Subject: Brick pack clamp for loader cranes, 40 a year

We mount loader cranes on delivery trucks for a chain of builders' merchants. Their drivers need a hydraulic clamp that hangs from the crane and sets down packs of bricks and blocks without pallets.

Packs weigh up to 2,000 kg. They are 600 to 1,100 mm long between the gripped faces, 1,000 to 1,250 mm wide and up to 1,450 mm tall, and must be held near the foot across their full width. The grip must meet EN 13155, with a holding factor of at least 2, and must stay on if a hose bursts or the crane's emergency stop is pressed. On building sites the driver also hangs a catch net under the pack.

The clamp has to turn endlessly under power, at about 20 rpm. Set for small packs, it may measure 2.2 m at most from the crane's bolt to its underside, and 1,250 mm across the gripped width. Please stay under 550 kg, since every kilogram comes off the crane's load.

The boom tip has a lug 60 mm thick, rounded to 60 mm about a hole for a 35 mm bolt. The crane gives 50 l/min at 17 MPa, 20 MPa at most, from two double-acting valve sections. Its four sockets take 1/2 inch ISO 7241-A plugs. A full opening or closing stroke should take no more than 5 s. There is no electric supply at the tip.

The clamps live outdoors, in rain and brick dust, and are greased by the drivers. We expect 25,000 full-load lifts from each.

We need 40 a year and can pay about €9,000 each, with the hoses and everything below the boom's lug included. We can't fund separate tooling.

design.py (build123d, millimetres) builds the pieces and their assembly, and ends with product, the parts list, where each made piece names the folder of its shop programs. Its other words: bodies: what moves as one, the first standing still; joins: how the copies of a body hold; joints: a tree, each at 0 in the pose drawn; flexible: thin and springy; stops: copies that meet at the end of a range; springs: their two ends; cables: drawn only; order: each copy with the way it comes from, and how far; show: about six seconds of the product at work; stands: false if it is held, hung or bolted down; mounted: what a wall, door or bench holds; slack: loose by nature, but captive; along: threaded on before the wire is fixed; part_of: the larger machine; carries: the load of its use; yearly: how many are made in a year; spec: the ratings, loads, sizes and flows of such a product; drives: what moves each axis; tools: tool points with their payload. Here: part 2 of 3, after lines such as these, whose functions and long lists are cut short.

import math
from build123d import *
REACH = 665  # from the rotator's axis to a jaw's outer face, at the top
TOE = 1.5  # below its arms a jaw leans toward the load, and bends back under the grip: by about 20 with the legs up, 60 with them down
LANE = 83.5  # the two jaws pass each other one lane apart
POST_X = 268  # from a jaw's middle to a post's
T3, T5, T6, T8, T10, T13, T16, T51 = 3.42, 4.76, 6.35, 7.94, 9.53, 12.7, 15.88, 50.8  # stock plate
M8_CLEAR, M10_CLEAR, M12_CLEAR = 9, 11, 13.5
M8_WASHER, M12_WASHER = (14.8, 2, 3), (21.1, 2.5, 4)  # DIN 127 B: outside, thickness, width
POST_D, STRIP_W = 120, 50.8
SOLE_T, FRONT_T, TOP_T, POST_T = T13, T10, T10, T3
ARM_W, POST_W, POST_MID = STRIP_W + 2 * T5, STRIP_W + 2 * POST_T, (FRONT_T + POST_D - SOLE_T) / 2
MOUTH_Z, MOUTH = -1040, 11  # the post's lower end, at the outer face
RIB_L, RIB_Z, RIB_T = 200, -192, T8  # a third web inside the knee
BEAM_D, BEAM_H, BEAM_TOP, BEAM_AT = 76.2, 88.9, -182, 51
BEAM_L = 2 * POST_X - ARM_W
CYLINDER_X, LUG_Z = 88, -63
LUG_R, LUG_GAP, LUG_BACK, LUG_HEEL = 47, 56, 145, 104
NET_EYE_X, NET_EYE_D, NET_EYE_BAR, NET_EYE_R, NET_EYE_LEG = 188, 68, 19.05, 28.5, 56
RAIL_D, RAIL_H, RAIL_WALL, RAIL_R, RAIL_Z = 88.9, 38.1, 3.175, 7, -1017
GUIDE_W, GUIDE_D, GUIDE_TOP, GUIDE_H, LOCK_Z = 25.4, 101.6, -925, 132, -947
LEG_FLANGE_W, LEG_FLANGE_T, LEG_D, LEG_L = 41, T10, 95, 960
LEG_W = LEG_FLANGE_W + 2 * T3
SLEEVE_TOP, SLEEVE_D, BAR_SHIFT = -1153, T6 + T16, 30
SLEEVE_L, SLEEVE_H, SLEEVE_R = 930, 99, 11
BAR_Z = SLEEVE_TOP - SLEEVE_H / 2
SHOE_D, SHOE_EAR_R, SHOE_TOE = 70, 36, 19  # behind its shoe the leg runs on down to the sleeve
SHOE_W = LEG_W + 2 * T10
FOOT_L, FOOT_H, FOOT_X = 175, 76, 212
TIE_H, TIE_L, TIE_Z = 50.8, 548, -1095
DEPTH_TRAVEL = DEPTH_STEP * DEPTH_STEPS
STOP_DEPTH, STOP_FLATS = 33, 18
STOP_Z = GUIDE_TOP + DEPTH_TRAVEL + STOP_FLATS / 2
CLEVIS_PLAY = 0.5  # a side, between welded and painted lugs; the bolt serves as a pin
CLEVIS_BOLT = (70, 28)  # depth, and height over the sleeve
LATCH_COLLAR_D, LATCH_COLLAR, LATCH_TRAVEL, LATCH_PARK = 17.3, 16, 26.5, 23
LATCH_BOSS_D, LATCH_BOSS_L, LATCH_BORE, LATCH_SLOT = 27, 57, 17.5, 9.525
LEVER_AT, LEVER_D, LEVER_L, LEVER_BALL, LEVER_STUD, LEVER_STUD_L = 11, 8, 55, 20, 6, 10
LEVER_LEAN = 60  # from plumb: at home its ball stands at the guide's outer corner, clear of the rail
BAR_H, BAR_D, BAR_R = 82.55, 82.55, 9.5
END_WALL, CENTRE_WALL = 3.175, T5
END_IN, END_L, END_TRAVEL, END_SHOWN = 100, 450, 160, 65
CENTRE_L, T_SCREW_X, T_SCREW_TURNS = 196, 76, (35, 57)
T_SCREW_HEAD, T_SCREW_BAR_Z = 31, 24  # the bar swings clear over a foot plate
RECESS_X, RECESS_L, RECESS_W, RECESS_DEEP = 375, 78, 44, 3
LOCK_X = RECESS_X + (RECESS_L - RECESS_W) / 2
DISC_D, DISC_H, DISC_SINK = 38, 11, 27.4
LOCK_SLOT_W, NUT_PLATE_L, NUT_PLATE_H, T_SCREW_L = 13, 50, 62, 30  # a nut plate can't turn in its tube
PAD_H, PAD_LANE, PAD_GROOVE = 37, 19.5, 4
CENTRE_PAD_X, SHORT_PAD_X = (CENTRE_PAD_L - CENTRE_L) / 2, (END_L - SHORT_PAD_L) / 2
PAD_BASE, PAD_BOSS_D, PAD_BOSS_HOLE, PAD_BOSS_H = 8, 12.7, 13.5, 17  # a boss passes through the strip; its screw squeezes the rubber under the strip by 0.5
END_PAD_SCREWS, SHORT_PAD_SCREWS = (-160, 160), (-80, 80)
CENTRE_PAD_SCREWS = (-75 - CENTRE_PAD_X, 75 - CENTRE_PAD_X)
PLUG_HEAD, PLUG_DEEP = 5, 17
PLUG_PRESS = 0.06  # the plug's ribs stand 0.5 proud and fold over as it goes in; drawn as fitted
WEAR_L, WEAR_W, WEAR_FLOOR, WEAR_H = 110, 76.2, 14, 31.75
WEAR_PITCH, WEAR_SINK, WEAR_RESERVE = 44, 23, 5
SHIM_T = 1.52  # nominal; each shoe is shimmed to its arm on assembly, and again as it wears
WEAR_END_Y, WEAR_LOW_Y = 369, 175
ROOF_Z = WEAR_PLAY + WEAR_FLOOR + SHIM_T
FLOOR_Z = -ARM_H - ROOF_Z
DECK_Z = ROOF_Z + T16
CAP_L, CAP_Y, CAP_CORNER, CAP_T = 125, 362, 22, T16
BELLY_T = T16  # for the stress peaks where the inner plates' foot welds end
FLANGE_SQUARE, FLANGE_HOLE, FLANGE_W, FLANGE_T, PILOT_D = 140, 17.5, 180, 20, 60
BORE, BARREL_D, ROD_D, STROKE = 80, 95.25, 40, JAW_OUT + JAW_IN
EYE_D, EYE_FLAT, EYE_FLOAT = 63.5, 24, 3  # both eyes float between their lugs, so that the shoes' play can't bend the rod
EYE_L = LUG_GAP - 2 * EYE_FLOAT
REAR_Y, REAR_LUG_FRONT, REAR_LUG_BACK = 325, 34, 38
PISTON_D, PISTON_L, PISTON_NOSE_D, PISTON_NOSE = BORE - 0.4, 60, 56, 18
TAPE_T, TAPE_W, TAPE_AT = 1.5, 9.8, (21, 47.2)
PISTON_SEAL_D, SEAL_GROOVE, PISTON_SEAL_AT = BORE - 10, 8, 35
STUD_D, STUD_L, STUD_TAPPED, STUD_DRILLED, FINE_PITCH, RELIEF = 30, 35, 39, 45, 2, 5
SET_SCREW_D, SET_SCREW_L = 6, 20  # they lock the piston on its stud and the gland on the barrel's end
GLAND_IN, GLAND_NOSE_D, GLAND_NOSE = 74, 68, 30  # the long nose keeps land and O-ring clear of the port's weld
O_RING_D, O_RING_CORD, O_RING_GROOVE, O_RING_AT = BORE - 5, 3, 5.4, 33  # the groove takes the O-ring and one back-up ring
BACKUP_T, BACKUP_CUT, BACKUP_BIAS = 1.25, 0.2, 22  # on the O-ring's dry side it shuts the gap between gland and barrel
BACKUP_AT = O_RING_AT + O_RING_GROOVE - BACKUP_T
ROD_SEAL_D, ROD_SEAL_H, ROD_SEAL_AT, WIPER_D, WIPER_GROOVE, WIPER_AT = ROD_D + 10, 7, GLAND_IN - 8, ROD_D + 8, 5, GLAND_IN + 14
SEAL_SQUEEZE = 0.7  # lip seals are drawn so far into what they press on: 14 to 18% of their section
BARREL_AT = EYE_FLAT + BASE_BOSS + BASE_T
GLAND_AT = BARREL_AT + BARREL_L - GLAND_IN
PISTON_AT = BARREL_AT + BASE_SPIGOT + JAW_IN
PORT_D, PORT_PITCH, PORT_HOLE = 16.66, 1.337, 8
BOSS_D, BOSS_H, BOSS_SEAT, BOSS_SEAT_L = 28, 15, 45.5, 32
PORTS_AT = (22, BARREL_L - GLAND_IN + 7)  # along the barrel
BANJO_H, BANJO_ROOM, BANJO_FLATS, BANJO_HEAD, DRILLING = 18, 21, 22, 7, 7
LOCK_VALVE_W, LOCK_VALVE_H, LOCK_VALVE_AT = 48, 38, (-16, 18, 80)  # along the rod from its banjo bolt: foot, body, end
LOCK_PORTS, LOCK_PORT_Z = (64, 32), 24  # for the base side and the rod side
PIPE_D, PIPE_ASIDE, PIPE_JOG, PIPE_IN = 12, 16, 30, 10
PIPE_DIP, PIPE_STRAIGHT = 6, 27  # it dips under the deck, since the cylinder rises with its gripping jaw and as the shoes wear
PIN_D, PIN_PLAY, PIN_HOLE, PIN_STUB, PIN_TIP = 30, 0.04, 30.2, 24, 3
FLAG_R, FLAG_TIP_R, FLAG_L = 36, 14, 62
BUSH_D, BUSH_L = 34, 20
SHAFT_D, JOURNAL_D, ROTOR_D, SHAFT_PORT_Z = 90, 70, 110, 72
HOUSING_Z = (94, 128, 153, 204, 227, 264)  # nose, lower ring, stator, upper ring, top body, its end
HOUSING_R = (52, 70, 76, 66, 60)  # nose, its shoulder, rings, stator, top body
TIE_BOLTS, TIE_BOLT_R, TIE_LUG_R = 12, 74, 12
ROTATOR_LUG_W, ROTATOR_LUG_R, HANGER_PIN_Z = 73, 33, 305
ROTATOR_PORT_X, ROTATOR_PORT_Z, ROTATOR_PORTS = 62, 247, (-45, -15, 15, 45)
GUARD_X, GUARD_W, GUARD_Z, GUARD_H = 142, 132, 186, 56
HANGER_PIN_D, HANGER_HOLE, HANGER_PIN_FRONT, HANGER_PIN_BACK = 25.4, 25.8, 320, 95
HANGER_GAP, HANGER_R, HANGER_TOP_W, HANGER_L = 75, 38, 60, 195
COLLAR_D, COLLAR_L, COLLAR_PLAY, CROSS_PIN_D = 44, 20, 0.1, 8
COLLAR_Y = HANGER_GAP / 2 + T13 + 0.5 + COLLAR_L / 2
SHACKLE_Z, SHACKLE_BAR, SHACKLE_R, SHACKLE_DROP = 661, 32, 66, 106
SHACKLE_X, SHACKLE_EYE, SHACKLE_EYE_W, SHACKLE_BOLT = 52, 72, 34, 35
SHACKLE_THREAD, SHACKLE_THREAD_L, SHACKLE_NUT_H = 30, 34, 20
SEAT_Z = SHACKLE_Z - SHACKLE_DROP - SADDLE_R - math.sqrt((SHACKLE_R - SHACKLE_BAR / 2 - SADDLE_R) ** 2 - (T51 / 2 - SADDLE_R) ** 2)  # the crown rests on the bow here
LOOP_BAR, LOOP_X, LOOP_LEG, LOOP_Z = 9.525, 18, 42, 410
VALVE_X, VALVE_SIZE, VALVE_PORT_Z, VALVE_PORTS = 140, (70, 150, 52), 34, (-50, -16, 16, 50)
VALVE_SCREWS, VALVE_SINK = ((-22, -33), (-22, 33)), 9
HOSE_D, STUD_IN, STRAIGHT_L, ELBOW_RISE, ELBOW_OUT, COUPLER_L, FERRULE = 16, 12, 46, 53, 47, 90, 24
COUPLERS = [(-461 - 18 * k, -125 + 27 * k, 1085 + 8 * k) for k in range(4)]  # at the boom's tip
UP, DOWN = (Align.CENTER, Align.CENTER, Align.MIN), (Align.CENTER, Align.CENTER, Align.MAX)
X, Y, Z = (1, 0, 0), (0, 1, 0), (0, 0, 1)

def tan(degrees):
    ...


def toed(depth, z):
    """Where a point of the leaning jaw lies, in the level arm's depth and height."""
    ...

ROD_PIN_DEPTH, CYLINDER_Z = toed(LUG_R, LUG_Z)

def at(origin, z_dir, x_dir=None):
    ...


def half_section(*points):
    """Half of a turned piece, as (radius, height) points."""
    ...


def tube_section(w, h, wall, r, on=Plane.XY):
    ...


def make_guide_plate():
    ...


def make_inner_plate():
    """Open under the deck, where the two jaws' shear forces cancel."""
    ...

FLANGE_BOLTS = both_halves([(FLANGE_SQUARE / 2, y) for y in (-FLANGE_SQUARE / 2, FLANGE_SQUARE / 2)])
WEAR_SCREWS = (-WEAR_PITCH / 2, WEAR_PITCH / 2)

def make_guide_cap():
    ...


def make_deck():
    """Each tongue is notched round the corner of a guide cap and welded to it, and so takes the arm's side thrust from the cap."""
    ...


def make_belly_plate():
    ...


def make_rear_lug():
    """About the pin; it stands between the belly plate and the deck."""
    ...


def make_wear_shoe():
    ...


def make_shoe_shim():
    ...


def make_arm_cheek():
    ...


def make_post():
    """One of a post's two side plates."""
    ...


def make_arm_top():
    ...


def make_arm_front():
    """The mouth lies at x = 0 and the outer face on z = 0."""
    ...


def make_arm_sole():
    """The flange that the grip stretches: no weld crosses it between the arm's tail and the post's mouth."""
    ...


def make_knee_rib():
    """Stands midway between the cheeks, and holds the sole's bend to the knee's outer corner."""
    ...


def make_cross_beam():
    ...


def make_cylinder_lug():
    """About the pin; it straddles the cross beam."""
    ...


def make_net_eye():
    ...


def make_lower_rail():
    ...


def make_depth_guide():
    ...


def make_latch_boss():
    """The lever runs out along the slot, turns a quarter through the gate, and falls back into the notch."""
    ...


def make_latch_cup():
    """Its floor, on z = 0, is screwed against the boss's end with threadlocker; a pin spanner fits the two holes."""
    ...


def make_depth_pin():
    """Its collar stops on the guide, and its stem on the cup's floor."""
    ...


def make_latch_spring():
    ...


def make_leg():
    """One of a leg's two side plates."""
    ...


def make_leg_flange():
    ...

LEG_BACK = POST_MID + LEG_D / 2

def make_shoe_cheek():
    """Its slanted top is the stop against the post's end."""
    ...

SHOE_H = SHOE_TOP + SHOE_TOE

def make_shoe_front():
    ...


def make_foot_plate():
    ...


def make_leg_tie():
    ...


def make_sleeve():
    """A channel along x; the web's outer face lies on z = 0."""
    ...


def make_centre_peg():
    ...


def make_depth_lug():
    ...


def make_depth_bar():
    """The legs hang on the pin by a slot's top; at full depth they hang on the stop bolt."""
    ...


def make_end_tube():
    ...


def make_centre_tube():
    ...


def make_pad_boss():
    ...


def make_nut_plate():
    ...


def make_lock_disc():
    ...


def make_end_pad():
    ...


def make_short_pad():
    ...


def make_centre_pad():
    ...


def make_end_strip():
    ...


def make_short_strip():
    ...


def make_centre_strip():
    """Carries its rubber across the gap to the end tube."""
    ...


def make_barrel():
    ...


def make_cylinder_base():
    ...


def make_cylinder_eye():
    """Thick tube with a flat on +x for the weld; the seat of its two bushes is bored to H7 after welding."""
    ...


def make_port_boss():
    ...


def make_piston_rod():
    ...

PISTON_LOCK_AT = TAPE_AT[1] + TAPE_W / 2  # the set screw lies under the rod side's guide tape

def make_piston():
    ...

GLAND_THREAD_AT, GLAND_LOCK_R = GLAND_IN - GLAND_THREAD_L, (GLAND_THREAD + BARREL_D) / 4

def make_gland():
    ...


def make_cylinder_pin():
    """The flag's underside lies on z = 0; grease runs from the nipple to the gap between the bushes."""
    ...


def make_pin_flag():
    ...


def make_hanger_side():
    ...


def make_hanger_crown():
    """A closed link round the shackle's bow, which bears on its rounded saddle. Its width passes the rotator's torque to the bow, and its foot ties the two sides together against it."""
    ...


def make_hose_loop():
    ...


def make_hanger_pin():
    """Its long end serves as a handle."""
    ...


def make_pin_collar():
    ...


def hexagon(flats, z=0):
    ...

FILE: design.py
def make_shackle_bow():
    """About its bolt, which lies along x."""
    neck_r = 60
    neck_z = math.sqrt((SHACKLE_R + neck_r) ** 2 - (SHACKLE_X + neck_r) ** 2)
    share = SHACKLE_R / (SHACKLE_R + neck_r)
    x, z = (SHACKLE_X + neck_r) * share, neck_z * share - SHACKLE_DROP
    with BuildPart() as bow:
        with BuildLine(Plane.XZ):
            for s in (-1, 1):
                leg = Line((s * SHACKLE_X, 0), (s * SHACKLE_X, neck_z - SHACKLE_DROP))
                TangentArc(leg @ 1, (s * x, z), tangent=leg % 1)
            ThreePointArc((-x, z), (0, -SHACKLE_DROP - SHACKLE_R), (x, z))
        with BuildSketch():
            with Locations((-SHACKLE_X, 0)):
                Circle(SHACKLE_BAR / 2)
        sweep()
        with Locations(*[Location((s * SHACKLE_X, 0, 0), (0, 90, 0)) for s in (-1, 1)]):
            add(shackle_eye())
        Cylinder(SHACKLE_BOLT / 2 + 0.25, 4 * SHACKLE_X, rotation=(0, 90, 0), mode=Mode.SUBTRACT)
    return bow.part


def shackle_eye():
    with BuildPart() as eye:
        Cylinder(SHACKLE_EYE / 2, SHACKLE_EYE_W)
        fillet(eye.edges().filter_by(GeomType.CIRCLE), 8)
    return eye.part


SHACKLE_GRIP = SHACKLE_X + SHACKLE_EYE_W / 2 + 0.5


COTTER_AT = SHACKLE_GRIP + SHACKLE_NUT_H + CROSS_PIN_D / 2 + 0.5


def make_shackle_bolt():
    """The nut seats on a shoulder, and a cotter keeps it there."""
    with BuildPart() as bolt:
        Cylinder(SHACKLE_BOLT / 2, 2 * SHACKLE_GRIP)
        Cylinder(SHACKLE_THREAD / 2, SHACKLE_GRIP + SHACKLE_THREAD_L, align=DOWN)
        chamfer(bolt.edges().sort_by(Axis.Z)[0], 2)
        extrude(hexagon(55, SHACKLE_GRIP), 22)
        with Locations(Location((0, 0, -COTTER_AT), (0, 90, 0))):
            Cylinder(CROSS_PIN_D / 2, SHACKLE_BOLT, mode=Mode.SUBTRACT)
    return bolt.part


def make_shackle_nut():
    with BuildPart() as nut:
        extrude(hexagon(46), SHACKLE_NUT_H)
        Hole(SHACKLE_THREAD / 2)
    return nut.part


def make_rotator_housing():
    nose, lower, stator, upper, body, end = HOUSING_Z
    nose_r, shoulder_r, ring_r, stator_r, body_r = HOUSING_R
    with BuildPart() as housing:
        revolve(half_section((0, nose), (nose_r, nose), (shoulder_r - 6, nose + 12), (shoulder_r, lower), (ring_r, lower), (ring_r, stator), (stator_r, stator), (stator_r, upper),
                             (ring_r, upper), (ring_r, body), (body_r + 3, body), (body_r, end - 5), (body_r - 5, end), (0, end)))
        with PolarLocations(TIE_BOLT_R, TIE_BOLTS, 180 / TIE_BOLTS):
            for z, height, r in ((lower, stator - lower, TIE_LUG_R), (stator, upper - stator, 6.5), (upper, body - upper, TIE_LUG_R), (body, 5, 8)):
                with Locations((0, 0, z)):
                    Cylinder(r, height, align=UP)
        with BuildSketch(Plane.XZ):
            with Locations((0, HANGER_PIN_Z)):
                Circle(ROTATOR_LUG_R)
                Rectangle(2 * ROTATOR_LUG_R, HANGER_PIN_Z - body, align=(Align.CENTER, Align.MAX))
                Circle(HANGER_HOLE / 2, mode=Mode.SUBTRACT)
        extrude(amount=ROTATOR_LUG_W / 2, both=True)
        with Locations((0, 0, body)):  # port block
            Box(ROTATOR_PORT_X, GUARD_W - T6, end - body - 1, align=(Align.MIN, Align.CENTER, Align.MIN))
        with Locations(Location((0, -body_r + 6, ROTATOR_PORT_Z), (90, 0, 0))):  # plugged drilling
            Cylinder(6, 20, align=UP, mode=Mode.SUBTRACT)
        with BuildSketch(Plane.XZ):  # hose guard
            Polygon((stator_r - 20, GUARD_Z), (GUARD_X, GUARD_Z), (GUARD_X, GUARD_Z + 10), (ring_r, GUARD_Z + GUARD_H), (stator_r - 20, GUARD_Z + GUARD_H), align=None)
        extrude(amount=GUARD_W / 2, both=True)
        with Locations((ring_r + TIE_LUG_R, 0, GUARD_Z + T6)):
            Box(GUARD_X, GUARD_W - 2 * T5, GUARD_H, align=(Align.MIN, Align.CENTER, Align.MIN), mode=Mode.SUBTRACT)
        with Locations((ROTATOR_PORT_X, 0, body + 5)):
            Box(GUARD_X, GUARD_W - 2 * T5, GUARD_H, align=(Align.MIN, Align.CENTER, Align.MIN), mode=Mode.SUBTRACT)
        with Locations(*[Location((ROTATOR_PORT_X, y, ROTATOR_PORT_Z), (0, 90, 0)) for y in ROTATOR_PORTS]):
            Cylinder(PORT_D / 2, STUD_IN + 3, align=DOWN, mode=Mode.SUBTRACT)
        revolve(half_section(*rotator_journal(0.05)), mode=Mode.SUBTRACT)
    return housing.part


def rotator_journal(play):
    """The shaft inside the housing, with its vane rotor; vanes, bearings and seals are the unit's own."""
    nose, _, stator, upper, body, _ = HOUSING_Z
    journal, rotor = JOURNAL_D / 2 + play, ROTOR_D / 2 + play
    return [(0, nose - 4), (journal, nose - 4), (journal, stator - play), (rotor, stator - play), (rotor, upper + play), (journal, upper + play), (journal, body + play), (0, body + play)]


def make_rotator_shaft():
    with BuildPart() as shaft:
        with BuildSketch(Plane.XY.offset(DECK_Z)):
            RectangleRounded(FLANGE_W, FLANGE_W, (FLANGE_W - FLANGE_SQUARE) / 2)
            with Locations(*FLANGE_BOLTS):
                Circle(FLANGE_HOLE / 2, mode=Mode.SUBTRACT)
        extrude(amount=FLANGE_T)
        revolve(half_section((0, DECK_Z - 6), (PILOT_D / 2 - 1, DECK_Z - 6), (PILOT_D / 2, DECK_Z - 5), (PILOT_D / 2, DECK_Z + 1),
                             (SHAFT_D / 2, DECK_Z + 1), (SHAFT_D / 2, HOUSING_Z[0] - 2), (0, HOUSING_Z[0] - 2)))
        revolve(half_section(*rotator_journal(0)))
        with Locations(Location((0, 0, SHAFT_PORT_Z), (90, 0, 0))):
            Cylinder(BOSS_D / 2, SHAFT_D + 4)
        with Locations(*[Location((0, s * (SHAFT_D / 2 + 2), SHAFT_PORT_Z), (-s * 90, 0, 0)) for s in (-1, 1)]):
            Cylinder(PORT_D / 2, STUD_IN + 3, align=DOWN, mode=Mode.SUBTRACT)
    return shaft.part


VALVE_MOUTHS = [*[((VALVE_SIZE[0] / 2, y, VALVE_PORT_Z), X) for y in VALVE_PORTS], *[((0, s * VALVE_SIZE[1] / 2, VALVE_PORT_Z), (0, s, 0)) for s in (-1, 1)]]


def make_valve_block():
    with BuildPart() as block:
        Box(*VALVE_SIZE, align=UP)
        chamfer(block.edges().filter_by(Axis.Z), 2)
        with BuildSketch(Plane.XY.offset(VALVE_SIZE[2])):  # the divider and the two relief valves
            with GridLocations(0, 50, 1, 3):
                with Locations((8, 0)):
                    RegularPolygon(11, 6, major_radius=False)
        extrude(amount=8)
        with Locations(*[at(*mouth) for mouth in VALVE_MOUTHS]):
            Cylinder(PORT_D / 2, STUD_IN + 3, align=DOWN, mode=Mode.SUBTRACT)
        with Locations(*[(x, y, VALVE_SIZE[2]) for x, y in VALVE_SCREWS]):
            CounterBoreHole(M8_CLEAR / 2, 7.5, VALVE_SINK)
    return block.part


LOCK_MOUTHS = [((x, s * LOCK_VALVE_W / 2, LOCK_PORT_Z), (0, s, 0)) for s in (1, -1) for x in LOCK_PORTS]


def banjo_seat():
    """The hole for a banjo bolt, with the ring of oil round it."""
    with BuildPart() as seat:
        Cylinder(PORT_D / 2 + 0.05, BANJO_H, align=UP)
        with Locations((0, 0, BANJO_H / 2)):
            Cylinder(BANJO_ROOM / 2, BANJO_H / 2)
    return seat.part


def make_lock_valve():
    """Stands on the rod side's port, and has its ports on both flanks. The check in its cartridge is the unit's own."""
    (foot, body, end), (base_side, rod_side), z = LOCK_VALVE_AT, LOCK_PORTS, BANJO_H / 2
    with BuildPart() as valve:
        with BuildSketch(Plane.XZ):
            Polygon((foot, 0), (end, 0), (end, LOCK_VALVE_H), (body, LOCK_VALVE_H), (body, BANJO_H), (foot, BANJO_H), align=None)
        extrude(amount=LOCK_VALVE_W / 2, both=True)
        with BuildSketch(Plane.YZ.offset(end)):  # the cartridge
            with Locations((0, LOCK_VALVE_H / 2)):
                RegularPolygon(11, 6, major_radius=False)
        extrude(amount=6)
        add(banjo_seat(), mode=Mode.SUBTRACT)
        with Locations(*[at(*mouth) for mouth in LOCK_MOUTHS]):
            Cylinder(PORT_D / 2, STUD_IN + 3, align=DOWN, mode=Mode.SUBTRACT)
            Cylinder(PORT_HOLE / 2, LOCK_VALVE_W / 2, align=DOWN, mode=Mode.SUBTRACT)
        for start, heading, d, length in (((0, 0, z), X, DRILLING, rod_side + DRILLING / 2), ((rod_side, 0, z), Z, DRILLING - 0.2, LOCK_PORT_Z - z),
                                          ((foot, -PIPE_ASIDE, z), X, PIPE_D, PIPE_IN), ((foot, -PIPE_ASIDE, z), X, DRILLING, base_side - foot + DRILLING / 2),
                                          ((base_side, -PIPE_ASIDE, z), Y, DRILLING - 0.1, PIPE_ASIDE + DRILLING / 2), ((base_side, 0, z), Z, DRILLING - 0.2, LOCK_PORT_Z - z)):
            with Locations(at(start, heading)):
                Cylinder(d / 2, length, align=UP, mode=Mode.SUBTRACT)
    return valve.part


def make_valve_pipe():
    """From the base side's port to the lock valve's foot."""
    foot, z = PORTS_AT[1] - PORTS_AT[0] + LOCK_VALVE_AT[0], BANJO_H / 2
    rise = foot - PIPE_STRAIGHT
    with BuildPart() as pipe:
        with BuildLine() as path:
            FilletPolyline((0, 0, z), (PIPE_JOG, -PIPE_ASIDE, z), (rise - PIPE_JOG, -PIPE_ASIDE, z - PIPE_DIP), (rise, -PIPE_ASIDE, z), (foot + PIPE_IN, -PIPE_ASIDE, z), radius=3 * PIPE_D)
        with BuildSketch(Plane.YZ.offset(foot + PIPE_IN)):
            with Locations((-PIPE_ASIDE, z)):
                Circle(PIPE_D / 2)
        sweep(path=path.wire())
        Cylinder(BOSS_D / 2, BANJO_H, align=UP)
        with BuildSketch(Plane.YZ.offset(foot)):  # compression nut
            with Locations((-PIPE_ASIDE, z)):
                RegularPolygon(19 / 2, 6, major_radius=False)
        extrude(amount=-15)
        with BuildSketch(Plane.YZ.offset(foot + PIPE_IN)):
            with Locations((-PIPE_ASIDE, z)):
                Circle(PORT_HOLE / 2)
        sweep(path=path.wire(), mode=Mode.SUBTRACT)
        add(banjo_seat(), mode=Mode.SUBTRACT)
    return pipe.part


def make_banjo_bolt():
    """Its head bears on z = 0."""
    with BuildPart() as bolt:
        Cylinder(PORT_D / 2, BANJO_H + STUD_IN, align=DOWN)
        extrude(hexagon(BANJO_FLATS), BANJO_HEAD)
        with Locations((0, 0, (PORT_HOLE - BANJO_H) / 2)):
            Cylinder(PORT_HOLE / 2, BANJO_H + STUD_IN, align=DOWN, mode=Mode.SUBTRACT)
        with Locations(Location((0, 0, -BANJO_H / 2), (0, 90, 0))):
            Cylinder(DRILLING / 2, BOSS_D, mode=Mode.SUBTRACT)
    return bolt.part


def make_port_plug():
    with BuildPart() as plug:
        revolve(half_section((0, -STUD_IN), (PORT_D / 2 - 1, -STUD_IN), (PORT_D / 2, 1 - STUD_IN), (PORT_D / 2, 0), (11, 0), (11, 2.5), (10.5, 3), (0, 3)))
        extrude(hexagon(8, 3), -7.5, mode=Mode.SUBTRACT)
    return plug.part


def make_straight_hose_end():
    with BuildPart() as end:
        Cylinder(PORT_D / 2, STUD_IN, align=DOWN)
        Cylinder(7, STRAIGHT_L, align=UP)
        extrude(hexagon(22), 7)
        extrude(hexagon(22, 9), 13)
        with Locations((0, 0, STRAIGHT_L)):
            Cylinder(10.5, 22, align=DOWN)
        Hole(PORT_HOLE / 2)
    return end.part


def make_elbow_hose_end():
    with BuildPart() as end:
        with BuildLine(Plane.XZ) as path:
            FilletPolyline((0, -STUD_IN), (0, ELBOW_RISE), (ELBOW_OUT, ELBOW_RISE), radius=18)
        with BuildSketch(Plane.XY.offset(-STUD_IN)):
            Circle(7)
        sweep(path=path.wire())
        Cylinder(PORT_D / 2, STUD_IN, align=DOWN)
        extrude(hexagon(22), 7)
        extrude(hexagon(22, 16), 15)
        with Locations(Location((ELBOW_OUT, 0, ELBOW_RISE), (0, 90, 0))):
            Cylinder(10.5, 26, align=DOWN)
        with BuildSketch(Plane.XY.offset(-STUD_IN)):
            Circle(PORT_HOLE / 2)
        sweep(path=path.wire(), mode=Mode.SUBTRACT)
    return end.part


def make_coupler():
    """Standard face: ISO 7241-A plug, 1/2 inch, 20.5 across."""
    with BuildPart() as plug:
        revolve(half_section((PORT_HOLE / 2, FERRULE), (HOSE_D / 2, FERRULE), (HOSE_D / 2, 0), (10.5, 0), (10.5, 28), (7, 28), (7, 34),
                             (10.25, 34), (10.25, 70), (8.5, 72), (8.5, 76), (10.25, 78), (10.25, COUPLER_L), (PORT_HOLE / 2, COUPLER_L)))
        with BuildSketch(Plane.XY.offset(34)):
            RegularPolygon(12, 6, major_radius=False)
            Circle(PORT_HOLE / 2, mode=Mode.SUBTRACT)
        extrude(amount=26)
    return plug.part


def make_rod_seal():
    r, w, h = ROD_D / 2, (ROD_SEAL_D - ROD_D) / 2, ROD_SEAL_H
    with BuildPart() as seal:  # heel on z = 0, lips toward the oil
        revolve(half_section((r + w / 2, 0.55 * h), (r + 0.3 * w, h), (r + 0.12 * w, h), (r - SEAL_SQUEEZE / 2, 0.82 * h), (r + 0.07 * w, 0), (r + 0.93 * w, 0),
                             (r + w + SEAL_SQUEEZE / 2, 0.82 * h), (r + 0.88 * w, h), (r + 0.7 * w, h)))
    return seal.part


def make_wiper():
    r = ROD_D / 2
    with BuildPart() as wiper:
        revolve(half_section((r + 0.6, 0), (WIPER_D / 2, 0), (WIPER_D / 2, WIPER_GROOVE), (r - SEAL_SQUEEZE, WIPER_GROOVE), (r - SEAL_SQUEEZE, WIPER_GROOVE - 1)))
    return wiper.part


def make_piston_seal():
    with BuildPart() as seal:
        revolve(half_section((PISTON_SEAL_D / 2, 0), (BORE / 2 - 0.8, 0), (BORE / 2 + SEAL_SQUEEZE, 2.4), (BORE / 2 + SEAL_SQUEEZE, 5.2), (BORE / 2 - 0.8, 7.6), (PISTON_SEAL_D / 2, 7.6)))
    return seal.part


def make_guide_tape():
    with BuildPart() as tape:
        Cylinder(BORE / 2 - 0.03, TAPE_W - 0.2, align=UP)
        Hole(BORE / 2 - TAPE_T)
        Box(2, BORE, TAPE_W, align=(Align.CENTER, Align.MIN, Align.MIN), mode=Mode.SUBTRACT)  # its joint
    return tape.part


def make_o_ring():
    with BuildPart() as ring:
        Torus((O_RING_D + O_RING_CORD) / 2, O_RING_CORD / 2)
    return ring.part


def make_backup_ring():
    """Cut on the bias, so that it opens over the gland's land and closes without a gap."""
    with BuildPart() as ring:
        Cylinder(BORE / 2, BACKUP_T, align=UP)
        Hole(O_RING_D / 2)
        with Locations(Location((BORE / 2, 0, BACKUP_T / 2), (BACKUP_BIAS, 0, 0))):
            Box(BORE / 2, BORE / 2, BACKUP_CUT, mode=Mode.SUBTRACT)
    return ring.part


def make_bush():
    with BuildPart() as bush:
        Cylinder(BUSH_D / 2, BUSH_L, align=UP)
        chamfer(bush.edges().filter_by(GeomType.CIRCLE), 1, tan(20), reference=bush.faces().filter_by(GeomType.CYLINDER)[0])
        Hole(PIN_D / 2)
        chamfer(bush.edges().filter_by(GeomType.CIRCLE).filter_by(lambda e: abs(e.radius - PIN_D / 2) < 0.01), 0.4)
        with Locations((0, -BUSH_D / 2, 0)):
            Box(0.37, BUSH_D, 3 * BUSH_L, mode=Mode.SUBTRACT)  # its joint, which lies across the load
    return bush.part


GREASE_NIPPLE_D = 8  # thread, major diameter
GREASE_NIPPLE_DEEP = 5.5  # length of the thread
GREASE_NIPPLE_AF = 9  # hexagon, across flats
GREASE_NIPPLE_BODY = 3  # height of the hexagon
GREASE_NIPPLE_ANGLE = 0  # the head's lean from the thread's axis
GREASE_NIPPLE_Z = 3  # height at which the head's axis leaves the thread's
GREASE_NIPPLE_OUT = 0  # along the head's axis to its foot
GREASE_NIPPLE_HEAD = 6.5  # diameter of the head's bead, which the coupler grips


def make_grease_nipple_nipple():
    lean = math.radians(GREASE_NIPPLE_ANGLE)
    along = (math.sin(lean), 0, math.cos(lean))
    with BuildPart() as nipple:
        Cylinder(GREASE_NIPPLE_D / 2, GREASE_NIPPLE_DEEP, align=(Align.CENTER, Align.CENTER, Align.MAX))
        chamfer(nipple.edges().group_by(Axis.Z)[0], 0.6)
        with BuildSketch():
            RegularPolygon(GREASE_NIPPLE_AF / 2, 6, major_radius=False, rotation=30)  # a flat faces +x
        extrude(amount=GREASE_NIPPLE_BODY)
        with BuildSketch(Plane(origin=(0, 0, GREASE_NIPPLE_Z), x_dir=(along[2], 0, -along[0]), z_dir=(0, -1, 0))):  # half the head
            f = GREASE_NIPPLE_OUT
            Polygon((0, 0), (3, 0), (3, f), (2.45, f + 1.4), (2.45, f + 2.8), (GREASE_NIPPLE_HEAD / 2, f + 3.8), (GREASE_NIPPLE_HEAD / 2, f + 4.9), (1.6, f + 7.5), (0, f + 7.5), align=None)
        revolve(axis=Axis((0, 0, GREASE_NIPPLE_Z), along))
        with Locations(Plane(origin=(0, 0, GREASE_NIPPLE_Z), x_dir=(along[2], 0, -along[0]), z_dir=along).offset(GREASE_NIPPLE_OUT + 7.5)):
            Cylinder(1, 1, mode=Mode.SUBTRACT)
            with Locations((0, 0, -0.9)):
                Sphere(0.9)  # the ball that closes it
        with Locations((0, 0, -GREASE_NIPPLE_DEEP)):
            Cylinder(1.25, GREASE_NIPPLE_DEEP + GREASE_NIPPLE_Z, align=(Align.CENTER, Align.CENTER, Align.MIN), mode=Mode.SUBTRACT)
    return nipple.part


def make_latch_lever():
    """Its shoulder lies on z = 0."""
    with BuildPart() as lever:
        Cylinder(LEVER_STUD / 2, LEVER_STUD_L, align=DOWN)
        Cylinder(LEVER_D / 2, LEVER_L - LEVER_BALL / 2, align=UP)
        with Locations((0, 0, LEVER_L - LEVER_BALL / 2)):
            Sphere(LEVER_BALL / 2)
    return lever.part


SPRING_PIN_D = 8  # nominal diameter: that of the drilled hole
SPRING_PIN_L = 40  # length
SPRING_PIN_WALL = 1.5  # wall thickness
SPRING_PIN_CHAMFER = 1.8  # length of the tapered ends
SPRING_PIN_SLOT = 0.96  # slot width, fitted


def make_spring_pin_pin():
    with BuildPart() as pin:
        with Locations((0, 0, -SPRING_PIN_L / 2)):
            Cylinder(SPRING_PIN_D / 2, SPRING_PIN_L)
            chamfer(pin.edges().filter_by(GeomType.CIRCLE), SPRING_PIN_CHAMFER, 0.5 * SPRING_PIN_WALL)
            Cylinder(SPRING_PIN_D / 2 - SPRING_PIN_WALL, SPRING_PIN_L, mode=Mode.SUBTRACT)
        with Locations((0, -SPRING_PIN_D / 2, -SPRING_PIN_L / 2)):
            Box(SPRING_PIN_SLOT, SPRING_PIN_D, SPRING_PIN_L, mode=Mode.SUBTRACT)
    return pin.part


def make_t_screw():
    with BuildPart() as screw:
        Cylinder(12 / 2, T_SCREW_L, align=DOWN)
        Cylinder(10, T_SCREW_HEAD, align=UP)
        chamfer(screw.edges().sort_by(Axis.Z)[-1], 2)
        with Locations(Location((0, 0, T_SCREW_BAR_Z), (0, 90, 0))):
            Cylinder(4, 84)
    return screw.part


def make_tube_plug():
    w, h, r = BAR_H - 2 * END_WALL, BAR_D - 2 * END_WALL, BAR_R - END_WALL
    with BuildPart() as plug:
        with BuildSketch():
            RectangleRounded(BAR_H, BAR_D, BAR_R)
        extrude(amount=PLUG_HEAD)
        fillet(plug.faces().sort_by(Axis.Z)[-1].edges(), 2)
        extrude(tube_section(w - 2.4, h - 2.4, 1.6, r - 1.2), -PLUG_DEEP)
        for k in range(1, 5):
            extrude(tube_section(w + PLUG_PRESS, h + PLUG_PRESS, 2, r + PLUG_PRESS / 2, Plane.XY.offset(-k * PLUG_DEEP / 4.6)), 0.9)  # ribs
    return plug.part


# ======== Fasteners ========
def hex_bolt(d, length, flats, head):
    with BuildPart() as bolt:
        Cylinder(d / 2, length, align=DOWN)
        chamfer(bolt.edges().sort_by(Axis.Z)[0], 0.6)
        extrude(hexagon(flats), head)
    return bolt.part


def make_pad_screw():
    with BuildPart() as screw:
        revolve(half_section((0, -16), (3.1, -16), (4, -14.75), (4, 0), (9, 0), (9, 1.2), (6.4, 2.3), (0, 2.3)))
        extrude(hexagon(13), 8.1)
    return screw.part


def socket_screw(d, length, head, key):
    """head: its half section, from the shank to the rim of its top."""
    top = head[-1][1]
    with BuildPart() as screw:
        revolve(half_section((0, -length), (d / 2 - 0.6, -length), (d / 2, 0.6 - length), *head, (0, top)))
        extrude(hexagon(key, top), -0.35 * d, mode=Mode.SUBTRACT)
    return screw.part


def countersunk_screw(d, length, key):
    return socket_screw(d, length, [(d / 2, -0.62 * d), (1.12 * d, 0)], key)


def lock_nut(d, flats, height, collar):
    with BuildPart() as nut:
        extrude(hexagon(flats), height)
        with Locations((0, 0, height)):
            Cone(0.47 * flats, 0.4 * flats, collar, align=UP)
        Hole(d / 2)
    return nut.part


def set_screw(length):
    r = SET_SCREW_D / 2
    with BuildPart() as screw:
        revolve(half_section((0, -length), (r - 0.6, -length), (r, 0.6 - length), (r, 0), (0, 0)))
        extrude(hexagon(3), -0.39 * length, mode=Mode.SUBTRACT)
    return screw.part


def spring_washer(d, thickness, width):
    """Pressed flat."""
    with BuildPart() as washer:
        Cylinder(d / 2, thickness, align=UP)
        Hole(d / 2 - width)
        with Locations(Location((d / 2, 0, thickness / 2), (30, 0, 0))):
            Box(d / 2, 0.12 * width + 0.1, 4 * thickness, mode=Mode.SUBTRACT)  # the slanting split
    return washer.part


def make_washer():
    with BuildPart() as washer:
        Cylinder(30 / 2, 3, align=UP)
        Hole(17 / 2)
    return washer.part


# ======== Places ========
def across(x, y=0, z=0):
    """A flat piece drawn in depth and height, with its thickness along +x."""
    return at((x, y, z), X, Y)


SIDES = (-1, 1)
TOP = -toed(SLEEVE_D + SLEEVE_R + T6, SLEEVE_TOP - SLEEVE_H)[1]  # top of the arms over the bars' underside
HEAD = Pos(0, 0, TOP)
HALVES = [HEAD, HEAD * Rot(0, 0, 180)]  # near, far
ARMS = [half * Pos(s * POST_X - LANE / 2, -REACH, 0) for half in HALVES for s in SIDES]
JAWS = [half * Pos(-LANE / 2, -REACH, 0) * Rot(TOE, 0, 0) for half in HALVES]
POSTS = [jaw * Pos(s * POST_X, 0, 0) for jaw in JAWS for s in SIDES]
BARS = [jaw * at((BAR_SHIFT, SLEEVE_D, BAR_Z), Y, X) for jaw in JAWS]
LOCKS = [bar * Rot(0, 0, turn) * Pos(LOCK_X, 0, 0) for bar in BARS for turn in (0, 180)]
PULLED = (END_SHOWN, 0, 0, 0)
ENDS = [lock * Pos(END_IN + END_L / 2 - LOCK_X + out, 0, T6) for lock, out in zip(LOCKS, PULLED)]
CENTRES = [bar * Pos(0, 0, T6) for bar in BARS]
T_SCREWS = [bar * Pos(s * T_SCREW_X, 0, 0) for bar in BARS for s in SIDES]
END_PADS = [end * Pos(0, PAD_LANE, BAR_D) for end in ENDS]
SHORT_PADS = [end * Pos(SHORT_PAD_X, -PAD_LANE, BAR_D) for end in ENDS]
CENTRE_PADS = [centre * Rot(0, 0, turn) * Pos(CENTRE_PAD_X, -PAD_LANE, BAR_D) for centre in CENTRES for turn in (0, 180)]
PAD_BOSSES = [pad * Pos(x, 0, 0) for pads, screws in ((END_PADS, END_PAD_SCREWS), (SHORT_PADS, SHORT_PAD_SCREWS), (CENTRE_PADS, CENTRE_PAD_SCREWS)) for pad in pads for x in screws]
STRIP_SEAT = Pos(0, 0, PAD_BOSS_H - T10)
CYLINDERS = [half * at((-CYLINDER_X, REAR_Y, CYLINDER_Z), (0, -1, 0), Z) for half in HALVES]
ROD_EYES = [half * across(-CYLINDER_X, ROD_PIN_DEPTH - REACH, CYLINDER_Z) for half in HALVES]
ROD_LUGS = [eye * Rot(0, 0, TOE) for eye in ROD_EYES]
REAR_EYES = [half * across(-CYLINDER_X, REAR_Y, CYLINDER_Z) for half in HALVES]
EYES = [*ROD_EYES, *[eye * Rot(0, 0, 180) for eye in REAR_EYES]]
FLAGS = [eye * Pos(0, 0, LUG_GAP / 2 + T13) * Rot(0, 0, -90) for eye in ROD_LUGS + REAR_EYES]
BOSSES = [cylinder * at((BOSS_SEAT, 0, BARREL_AT + z), X, Z) for cylinder in CYLINDERS for z in PORTS_AT]
BANJOS = [boss * Pos(0, 0, BOSS_H) for boss in BOSSES]
PIPES, LOCK_VALVES = BANJOS[::2], BANJOS[1::2]
LOCK_INLETS, LOCK_PLUGS = ([valve * at(*mouth) for k, valve in enumerate(LOCK_VALVES) for mouth in (LOCK_MOUTHS[:2], LOCK_MOUTHS[2:])[k - side]] for side in (0, 1))
LANES = [s * POST_X + t * LANE / 2 for s in SIDES for t in SIDES]
UPPER_SHOES = [HEAD * at((x, y, ROOF_Z - SHIM_T), (0, 0, -1), Y) for y in (0, -WEAR_END_Y, WEAR_END_Y) for x in LANES]
LOWER_SHOES = [HEAD * at((x, y, FLOOR_Z + SHIM_T), Z, Y) for y in (-WEAR_LOW_Y, WEAR_LOW_Y) for x in LANES]
SHOE_BACKS = [shoe * at((0, 0, -SHIM_T - t), (0, 0, -1), X) for shoes, t in ((UPPER_SHOES[:4], T16), (UPPER_SHOES[4:], CAP_T), (LOWER_SHOES, BELLY_T)) for shoe in shoes]
HANGER_PIN = HEAD * at((0, 0, HANGER_PIN_Z), (0, -1, 0), X)
VALVE = HEAD * Pos(VALVE_X, 0, DECK_Z)
VALVE_SEATS = [VALVE * Pos(x, y, VALVE_SIZE[2] - VALVE_SINK) for x, y in VALVE_SCREWS]
LATCHES = [jaw * across(GUIDE_W / 2, POST_MID, LOCK_Z) * Rot(0, 0, -LEVER_LEAN) for jaw in JAWS]

STRAIGHT_ENDS = [*[VALVE * at(*mouth) for mouth in VALVE_MOUTHS], *[HEAD * at((0, s * (SHAFT_D / 2 + 2), SHAFT_PORT_Z), (0, s, 0)) for s in SIDES], *LOCK_INLETS]
ELBOW_ENDS = [HEAD * at((ROTATOR_PORT_X, y, ROTATOR_PORT_Z), X, Z) for y in ROTATOR_PORTS]
COUPLER_WAY = (-0.25, 0, 1)

if __name__ == "__main__":
    guide_plate, guide_cap, wear_shoe, rear_lug, washer = make_guide_plate(), make_guide_cap(), make_wear_shoe(), make_rear_lug(), make_washer()
    arm_cheek, arm_top, arm_front, arm_sole, post = make_arm_cheek(), make_arm_top(), make_arm_front(), make_arm_sole(), make_post()
    inner_plate, knee_rib, leg_flange, shoe_shim, short_pad, short_strip = make_inner_plate(), make_knee_rib(), make_leg_flange(), make_shoe_shim(), make_short_pad(), make_short_strip()
    cross_beam, cylinder_lug, net_eye, lower_rail, depth_guide = make_cross_beam(), make_cylinder_lug(), make_net_eye(), make_lower_rail(), make_depth_guide()
    leg, shoe_cheek, shoe_front, foot_plate, leg_tie = make_leg(), make_shoe_cheek(), make_shoe_front(), make_foot_plate(), make_leg_tie()
    sleeve, centre_peg, depth_lug, depth_bar = make_sleeve(), make_centre_peg(), make_depth_lug(), make_depth_bar()
    end_tube, centre_tube, nut_plate, lock_disc = make_end_tube(), make_centre_tube(), make_nut_plate(), make_lock_disc()
    end_pad, centre_pad, end_strip, centre_strip, pad_boss = make_end_pad(), make_centre_pad(), make_end_strip(), make_centre_strip(), make_pad_boss()
    barrel, cylinder_base, cylinder_eye, port_boss = make_barrel(), make_cylinder_base(), make_cylinder_eye(), make_port_boss()
    rod, piston, gland, cylinder_pin, pin_flag = make_piston_rod(), make_piston(), make_gland(), make_cylinder_pin(), make_pin_flag()
    rod_seal, wiper, piston_seal, guide_tape, o_ring, bush = make_rod_seal(), make_wiper(), make_piston_seal(), make_guide_tape(), make_o_ring(), make_bush()
    backup_ring, hanger_side, pin_collar, spring_pin, nipple = make_backup_ring(), make_hanger_side(), make_pin_collar(), make_spring_pin_pin(), make_grease_nipple_nipple()
    latch_boss, latch_cup, depth_pin, latch_spring = make_latch_boss(), make_latch_cup(), make_depth_pin(), make_latch_spring()
    latch_lever, t_screw, tube_plug, pad_screw = make_latch_lever(), make_t_screw(), make_tube_plug(), make_pad_screw()
    lock_valve, valve_pipe, banjo_bolt, port_plug = make_lock_valve(), make_valve_pipe(), make_banjo_bolt(), make_port_plug()
    straight_end, elbow_end, coupler = make_straight_hose_end(), make_elbow_hose_end(), make_coupler()
    upper_screw, lower_screw, lock_screw = countersunk_screw(10, 40, 6), countersunk_screw(10, 40, 6), countersunk_screw(12, 35, 8)
    valve_screw = socket_screw(8, 55, [(4, 0), (6.5, 0), (6.5, 8)], 6)
    flange_bolt, depth_bolt, stop_bolt, flag_screw = hex_bolt(16, 65, 24, 10), hex_bolt(12, 45, 18, 7.5), hex_bolt(12, 30, STOP_FLATS, 7.5), hex_bolt(8, 20, 13, 5.3)
    rotator_nut, depth_nut, shoe_nut = lock_nut(16, 24, 14.8, 4.8), lock_nut(12, 18, 10.8, 3.6), lock_nut(10, 16, 8.4, 3)
    grub_screw, m8_washer, m12_washer = set_screw(SET_SCREW_L), spring_washer(*M8_WASHER), spring_washer(*M12_WASHER)
    clevis = T10 / 2 + CLEVIS_PLAY

    assembly = Compound(children=[
        HEAD * at((0, 0, SHACKLE_Z), X, Y) * make_shackle_bolt(),  # Shackle bolt-1
        HEAD * at((-SHACKLE_GRIP, 0, SHACKLE_Z), (-1, 0, 0)) * make_shackle_nut(),  # Shackle nut-1
        HEAD * at((-COTTER_AT, SPRING_PIN_L / 2, SHACKLE_Z), Y) * spring_pin,  # Shackle cotter-1
        HEAD * Pos(0, 0, SHACKLE_Z) * make_shackle_bow(),  # Shackle bow-1
        *[HEAD * at(point, COUPLER_WAY) * coupler for point in COUPLERS],  # Quick coupler
        HEAD * across(-T51 / 2, 0, SEAT_Z) * make_hanger_crown(),  # Hanger crown-1
        *[HANGER_PIN * Pos(0, 0, z) * hanger_side for z in (HANGER_GAP / 2, -HANGER_GAP / 2 - T13)],  # Hanger side
        HEAD * Pos(LOOP_X, 0, LOOP_Z) * Rot(0, 0, -90) * make_hose_loop(),  # Hose loop-1
        HANGER_PIN * make_hanger_pin(),  # Hanger pin-1
        *[HANGER_PIN * Pos(0, 0, z) * pin_collar for z in (COLLAR_Y, -COLLAR_Y)],  # Pin collar
        *[HANGER_PIN * at((SPRING_PIN_L / 2, 0, z), X) * spring_pin for z in (COLLAR_Y, -COLLAR_Y)],  # Collar spring pin
        HEAD * make_rotator_housing(),  # Rotator housing-1
        HEAD * make_rotator_shaft(),  # Rotator shaft-1
        *[HEAD * at((x, y, ROOF_Z - 3), (0, 0, -1)) * flange_bolt for x, y in FLANGE_BOLTS],  # Rotator bolt
        *[HEAD * Pos(x, y, z) * washer for z in (ROOF_Z - 3, DECK_Z + FLANGE_T) for x, y in FLANGE_BOLTS],  # Rotator washer
        *[HEAD * Pos(x, y, DECK_Z + FLANGE_T + 3) * rotator_nut for x, y in FLANGE_BOLTS],  # Rotator nut

        HEAD * Pos(0, 0, FLOOR_Z - BELLY_T) * make_belly_plate(),  # Belly plate-1
        *[HEAD * across(s * (POST_X + LANE) - T6 / 2, 0, ROOF_Z) * guide_plate for s in SIDES],  # Guide plate
        *[HEAD * across(s * x - T6 / 2, 0, ROOF_Z) * inner_plate for x in (POST_X, POST_X - LANE) for s in SIDES],  # Inner plate
        *[half * Pos(s * POST_X, CAP_Y, ROOF_Z) * guide_cap for half in HALVES for s in SIDES],  # Guide cap
        *[place * Pos(0, 0, z) * rear_lug for place in REAR_EYES for z in (LUG_GAP / 2, -LUG_GAP / 2 - T13)],  # Rear lug
        HEAD * Pos(0, 0, ROOF_Z) * make_deck(),  # Deck-1
        *[place * wear_shoe for place in UPPER_SHOES + LOWER_SHOES],  # Wear shoe
        *[place * Pos(0, 0, -SHIM_T) * shoe_shim for place in UPPER_SHOES + LOWER_SHOES],  # Shoe shim
        *[place * Pos(x, 0, WEAR_FLOOR - WEAR_RESERVE) * upper_screw for place in UPPER_SHOES for x in WEAR_SCREWS],  # Upper shoe screw
        *[place * Pos(x, 0, WEAR_FLOOR - WEAR_RESERVE) * lower_screw for place in LOWER_SHOES for x in WEAR_SCREWS],  # Lower shoe screw
        *[place * Pos(x, 0, 0) * shoe_nut for place in SHOE_BACKS for x in WEAR_SCREWS],  # Shoe nut
        VALVE * make_valve_block(),  # Valve block-1
        *[place * m8_washer for place in VALVE_SEATS],  # Valve washer
        *[place * Pos(0, 0, M8_WASHER[1]) * valve_screw for place in VALVE_SEATS],  # Valve screw
        *[place * straight_end for place in STRAIGHT_ENDS],  # Straight hose end
        *[place * elbow_end for place in ELBOW_ENDS],  # Elbow hose end

        *[place * Pos(0, 0, BARREL_AT) * barrel for place in CYLINDERS],  # Barrel
        *[place * Pos(0, 0, EYE_FLAT) * cylinder_base for place in CYLINDERS],  # Cylinder base
        *[place * port_boss for place in BOSSES],  # Port boss
        *[place * lock_valve for place in LOCK_VALVES],  # Lock valve
        *[place * valve_pipe for place in PIPES],  # Valve pipe
        *[place * Pos(0, 0, BANJO_H) * banjo_bolt for place in BANJOS],  # Banjo bolt
        *[place * port_plug for place in LOCK_PLUGS],  # Port plug
        *[place * Pos(0, 0, GLAND_AT) * gland for place in CYLINDERS],  # Gland
        *[place * Pos(0, -GLAND_LOCK_R, GLAND_AT + GLAND_IN + SET_SCREW_L) * grub_screw for place in CYLINDERS],  # Gland set screw
        *[place * Pos(0, 0, GLAND_AT + (O_RING_AT + BACKUP_AT) / 2) * o_ring for place in CYLINDERS],  # Gland O-ring
        *[place * Pos(0, 0, GLAND_AT + BACKUP_AT) * backup_ring for place in CYLINDERS],  # Gland back-up ring
        *[place * at((0, 0, GLAND_AT + ROD_SEAL_AT + SEAL_GROOVE), (0, 0, -1)) * rod_seal for place in CYLINDERS],  # Rod seal
        *[place * Pos(0, 0, GLAND_AT + WIPER_AT) * wiper for place in CYLINDERS],  # Rod wiper
        *[place * Pos(0, 0, PISTON_AT + PISTON_L - STUD_L) * rod for place in CYLINDERS],  # Piston rod
        *[place * Pos(0, 0, PISTON_AT) * piston for place in CYLINDERS],  # Piston
        *[place * at((STUD_D / 2 + SET_SCREW_L, 0, PISTON_AT + PISTON_LOCK_AT), X) * grub_screw for place in CYLINDERS],  # Piston set screw
        *[place * Pos(0, 0, PISTON_AT + PISTON_SEAL_AT + 0.2) * piston_seal for place in CYLINDERS],  # Piston seal
        *[place * Pos(0, 0, PISTON_AT + z + 0.1) * guide_tape for place in CYLINDERS for z in TAPE_AT],  # Guide tape
        *[place * cylinder_eye for place in EYES],  # Cylinder eye
        *[place * Pos(0, 0, z) * bush for place in EYES for z in (EYE_L / 2 - BUSH_L - 1, 1 - EYE_L / 2)],  # Eye bush
        *[place * cylinder_pin for place in FLAGS],  # Cylinder pin
        *[place * pin_flag for place in FLAGS],  # Pin flag
        *[place * Pos(FLAG_L, 0, T6) * m8_washer for place in FLAGS],  # Flag washer
        *[place * Pos(FLAG_L, 0, T6 + M8_WASHER[1]) * flag_screw for place in FLAGS],  # Flag screw
        *[place * nipple for place in [flag * Pos(0, 0, T6) for flag in FLAGS] + SHOE_BACKS[4:]],  # Grease nipple

        *[place * across(x) * arm_cheek for place in ARMS for x in (-STRIP_W / 2 - T5, STRIP_W / 2)],  # Arm cheek
        *[place * at((0, 0, -TOP_T), Z, Y) * arm_top for place in ARMS],  # Arm top
        *[place * at((0, 0, MOUTH_Z), Y, Z) * arm_front for place in POSTS],  # Arm front
        *[place * across(0) * arm_sole for place in ARMS],  # Arm sole
        *[place * across(-RIB_T / 2) * knee_rib for place in ARMS],  # Knee rib
        *[place * across(x) * post for place in POSTS for x in (-POST_W / 2, STRIP_W / 2)],  # Post
        *[jaw * across(-BEAM_L / 2, BEAM_AT, BEAM_TOP - BEAM_H / 2) * cross_beam for jaw in JAWS],  # Cross beam
        *[place * Pos(0, 0, z) * cylinder_lug for place in ROD_LUGS for z in (LUG_GAP / 2, -LUG_GAP / 2 - T13)],  # Cylinder lug
        *[jaw * at((s * NET_EYE_X, NET_EYE_D, BEAM_TOP - BEAM_H), Y, X) * net_eye for jaw in JAWS for s in SIDES],  # Net eye
        *[jaw * across(x, POST_MID, RAIL_Z) * lower_rail for jaw in JAWS for x in (POST_W / 2 - POST_X, GUIDE_W / 2)],  # Lower rail
        *[jaw * Pos(0, POST_MID, GUIDE_TOP - GUIDE_H) * depth_guide for jaw in JAWS],  # Depth guide
        *[place * latch_boss for place in LATCHES],  # Latch boss
        *[place * Pos(0, 0, LATCH_BOSS_L) * latch_cup for place in LATCHES],  # Latch cup
        *[place * Rot(0, 0, -90) * depth_pin for place in LATCHES],  # Depth pin
        *[place * Pos(0, 0, LATCH_COLLAR) * latch_spring for place in LATCHES],  # Latch spring
        *[place * at((0, -LATCH_COLLAR_D / 2, LEVER_AT), (0, -1, 0)) * latch_lever for place in LATCHES],  # Latch lever

        *[place * across(x, POST_MID, SLEEVE_TOP) * leg for place in POSTS for x in (-LEG_W / 2, LEG_FLANGE_W / 2)],  # Leg
        *[place * at((0, y, SLEEVE_TOP), Y, Z) * leg_flange for place in POSTS for y in (LEG_BACK - LEG_D, LEG_BACK - LEG_FLANGE_T)],  # Leg flange
        *[place * across(x, 0, SLEEVE_TOP) * shoe_cheek for place in POSTS for x in (-SHOE_W / 2, LEG_W / 2)],  # Shoe cheek
        *[place * at((0, 0, SLEEVE_TOP - SHOE_TOE + SHOE_H / 2), Y, X) * shoe_front for place in POSTS],  # Shoe front
        *[jaw * at((s * FOOT_X, T6, SLEEVE_TOP - FOOT_H / 2), Y, X) * foot_plate for jaw in JAWS for s in SIDES],  # Foot plate
        *[jaw * across(0, LEG_BACK + T6 / 2, TIE_Z) * leg_tie for jaw in JAWS],  # Leg tie
        *[bar * sleeve for bar in BARS],  # Sleeve
        *[bar * centre_peg for bar in BARS],  # Centre peg
        *[jaw * across(x, 0, SLEEVE_TOP) * depth_lug for jaw in JAWS for x in (-clevis - T8, clevis)],  # Depth lug
        *[jaw * across(-T10 / 2, 0, SLEEVE_TOP) * depth_bar for jaw in JAWS],  # Depth bar
        *[jaw * at((-T10 / 2, STOP_DEPTH, STOP_Z), (-1, 0, 0), Y) * stop_bolt for jaw in JAWS],  # Depth stop bolt
        *[jaw * across(T10 / 2, STOP_DEPTH, STOP_Z) * depth_nut for jaw in JAWS],  # Depth stop nut
        *[jaw * across(clevis + T8, CLEVIS_BOLT[0], SLEEVE_TOP + CLEVIS_BOLT[1]) * depth_bolt for jaw in JAWS],  # Depth bar bolt
        *[jaw * at((-clevis - T8, CLEVIS_BOLT[0], SLEEVE_TOP + CLEVIS_BOLT[1]), (-1, 0, 0), Y) * depth_nut for jaw in JAWS],  # Depth bar nut

        *[place * centre_tube for place in CENTRES],  # Centre tube
        *[place * centre_pad for place in CENTRE_PADS],  # Centre pad
        *[place * STRIP_SEAT * centre_strip for place in CENTRE_PADS],  # Centre strip
        *[place * Rot(180, 0, 0) * m12_washer for place in T_SCREWS],  # T-screw washer
        *[place * Rot(0, 0, turn) * Rot(180, 0, 0) * Pos(0, 0, M12_WASHER[1]) * t_screw for place, turn in zip(T_SCREWS, 2 * T_SCREW_TURNS)],  # T-screw
        *[place * end_tube for place in ENDS],  # End tube
        *[place * end_pad for place in END_PADS],  # End pad
        *[place * STRIP_SEAT * end_strip for place in END_PADS],  # End strip
        *[place * short_pad for place in SHORT_PADS],  # Short pad
        *[place * STRIP_SEAT * short_strip for place in SHORT_PADS],  # Short strip
        *[place * pad_boss for place in PAD_BOSSES],  # Pad boss
        *[place * Pos(0, 0, PAD_BOSS_H) * pad_screw for place in PAD_BOSSES],  # Pad screw
        *[place * at((END_L / 2, 0, BAR_D / 2), X, Y) * tube_plug for place in ENDS],  # Tube plug
        *[place * Pos(0, 0, T6 + wall) * nut_plate for places, wall in ((LOCKS, END_WALL), (T_SCREWS, CENTRE_WALL)) for place in places],  # Nut plate
        *[place * at((0, 0, RECESS_DEEP), (0, 0, -1)) * lock_disc for place in LOCKS],  # Lock disc
        *[place * at((0, 0, RECESS_DEEP - DISC_H + DISC_SINK / 2 - 1.12 * 12), (0, 0, -1)) * lock_screw for place in LOCKS],  # Lock screw
    ])

# ======== Product ========
YELLOW, BLUE, GREEN, ZINC, STEEL = "#e9dc45 paint", "#1b62a0 paint", "#3c4f42 paint", "zinc steel", "structural steel S355"
ROTATOR = ("hydraulic rotator, endless vane motor 900 Nm at 170 bar, 45 kN, with 1.3 mm port restrictors and cross-line relief valves 200 bar, "
           "two oil ways through the shaft, flange 4 x M16 on 140 square, with hose guard")
SHACKLE = "wide bow shackle 12 t with 35 mm bolt and nut"
SPRING_PIN = "slotted spring pin ISO 8752 8 x 40, heavy duty, 42.76 kN"
M8_LOCK = {"bought": "spring lock washer M8, DIN 127 B, 8.1 x 14.8 x 2", "material": ZINC, "finish": ZINC, "grams": 1.64}
STRONG = "wear steel 450 HB"
JAW_NAMES = ("near", "far")
END_NAMES = ("near right end", "near left end", "far left end", "far right end")
PRESSURE, PRESSURE_RELIEF, PRESSURE_MOST = 17, 18, 20  # MPa: at work, at the block's relief valve, and the crane's most
PULL_AREA = math.pi / 4 * (BORE ** 2 - ROD_D ** 2)
PAYLOAD, FLOW, SEALS, SHOE_FRICTION = 2000, 50, 0.92, 0.12  # kg; l/min; the cylinder's efficiency; acetal, greased through its nipple
JAW_SPEED = round(FLOW * 1e6 / 60 / 2 / PULL_AREA)


def grip(depth):
    """On each bar: 39.2 kN with the legs up and 33.7 kN with them down, which holds 2.4 and 2.06 times the payload."""
    return round(SEALS * PRESSURE * PULL_AREA / (1 + 2 * SHOE_FRICTION * (CYLINDER_Z - BAR_Z + depth) / (WEAR_END_Y + WEAR_LOW_Y)), -2)


PAD_FRICTION, HOLD_FACTOR = 0.6, 2  # rubber on dry brick; what EN 13155 asks of a friction clamp
assert 2 * PAD_FRICTION * grip(DEPTH_TRAVEL) >= HOLD_FACTOR * PAYLOAD * 9.81


def made(finish, *names, material=STEEL, **more):
    return {name: {"folder": name.lower().replace(" ", "_"), "material": material, "finish": finish, **more} for name in names}


def thread(male, d, pitch, start, end):
    return {"male": male, "d": d, "pitch": pitch, "from": list(start), "to": list(end)}


def port(mouth, way):
    return thread(False, PORT_D, PORT_PITCH, mouth, Vector(mouth) - Vector(way) * (STUD_IN + 3))


def each(name, count=1, k=0):
    """The copies of a piece in the k-th of several like groups."""
    return [f"{name}-{k * count + i + 1}" for i in range(count)]


def one(name, k=0):
    return f"{name}-{k + 1}"


def some(k, **counts):
    return [copy for name, count in counts.items() for copy in each(name.replace("_", " "), count, k)]


def point(place, *offset):
    return [round(v, 3) for v in (place * Pos(*offset or (0, 0, 0))).position]


def way(place, *direction):
    return [round(v, 4) for v in ((place * Pos(*direction)).position - place.position).normalized()]


def put(copies, direction=None, travel=100):
    step = {"put": [copies] if isinstance(copies, str) else copies}
    return step | {"from": list(direction), "travel": travel} if direction else step


def group(name, *steps):
    return {"group": name, "steps": list(steps)}


def joined(kind, piece, *others):
    return [[piece, other, kind] for other in others]


PAD_KINDS = ("End", "Short", "Centre")


def pad_parts(name, kind, n):
    """The two bosses or screws of a pad; each kind has four pads."""
    return each(name, 2, 4 * PAD_KINDS.index(kind) + n)


def pad_copies(kind, n):
    return [one(f"{kind} pad", n), one(f"{kind} strip", n), *pad_parts("Pad boss", kind, n), *pad_parts("Pad screw", kind, n)]


def jaw_bodies(k):
    return {
        f"{JAW_NAMES[k]} jaw": some(k, Arm_cheek=4, Arm_top=2, Arm_front=2, Arm_sole=2, Knee_rib=2, Post=4, Cross_beam=1, Cylinder_lug=2, Net_eye=2, Lower_rail=2,
                                    Depth_guide=1, Latch_boss=1, Latch_cup=1, Latch_spring=1,
                                    Piston_rod=1, Piston=1, Piston_set_screw=1, Piston_seal=1, Guide_tape=2,
                                    Cylinder_eye=1, Eye_bush=2, Cylinder_pin=1, Pin_flag=1, Flag_washer=1, Flag_screw=1, Grease_nipple=1),
        f"{JAW_NAMES[k]} depth pin": some(k, Depth_pin=1, Latch_lever=1),
        f"{JAW_NAMES[k]} legs": some(k, Leg=4, Leg_flange=4, Shoe_cheek=4, Shoe_front=2, Foot_plate=2, Leg_tie=1, Sleeve=1, Centre_peg=1, Depth_lug=2,
                                     Depth_bar=1, Depth_stop_bolt=1, Depth_stop_nut=1, Depth_bar_bolt=1, Depth_bar_nut=1, Centre_tube=1, Nut_plate=2, Lock_disc=2, Lock_screw=2)
        + each("T-screw", 2, k) + each("T-screw washer", 2, k) + each("Nut plate", 2, k + 2) + pad_copies("Centre", 2 * k) + pad_copies("Centre", 2 * k + 1),
        **{END_NAMES[n]: some(n, End_tube=1, Tube_plug=1) + pad_copies("End", n) + pad_copies("Short", n) for n in (2 * k, 2 * k + 1)}}
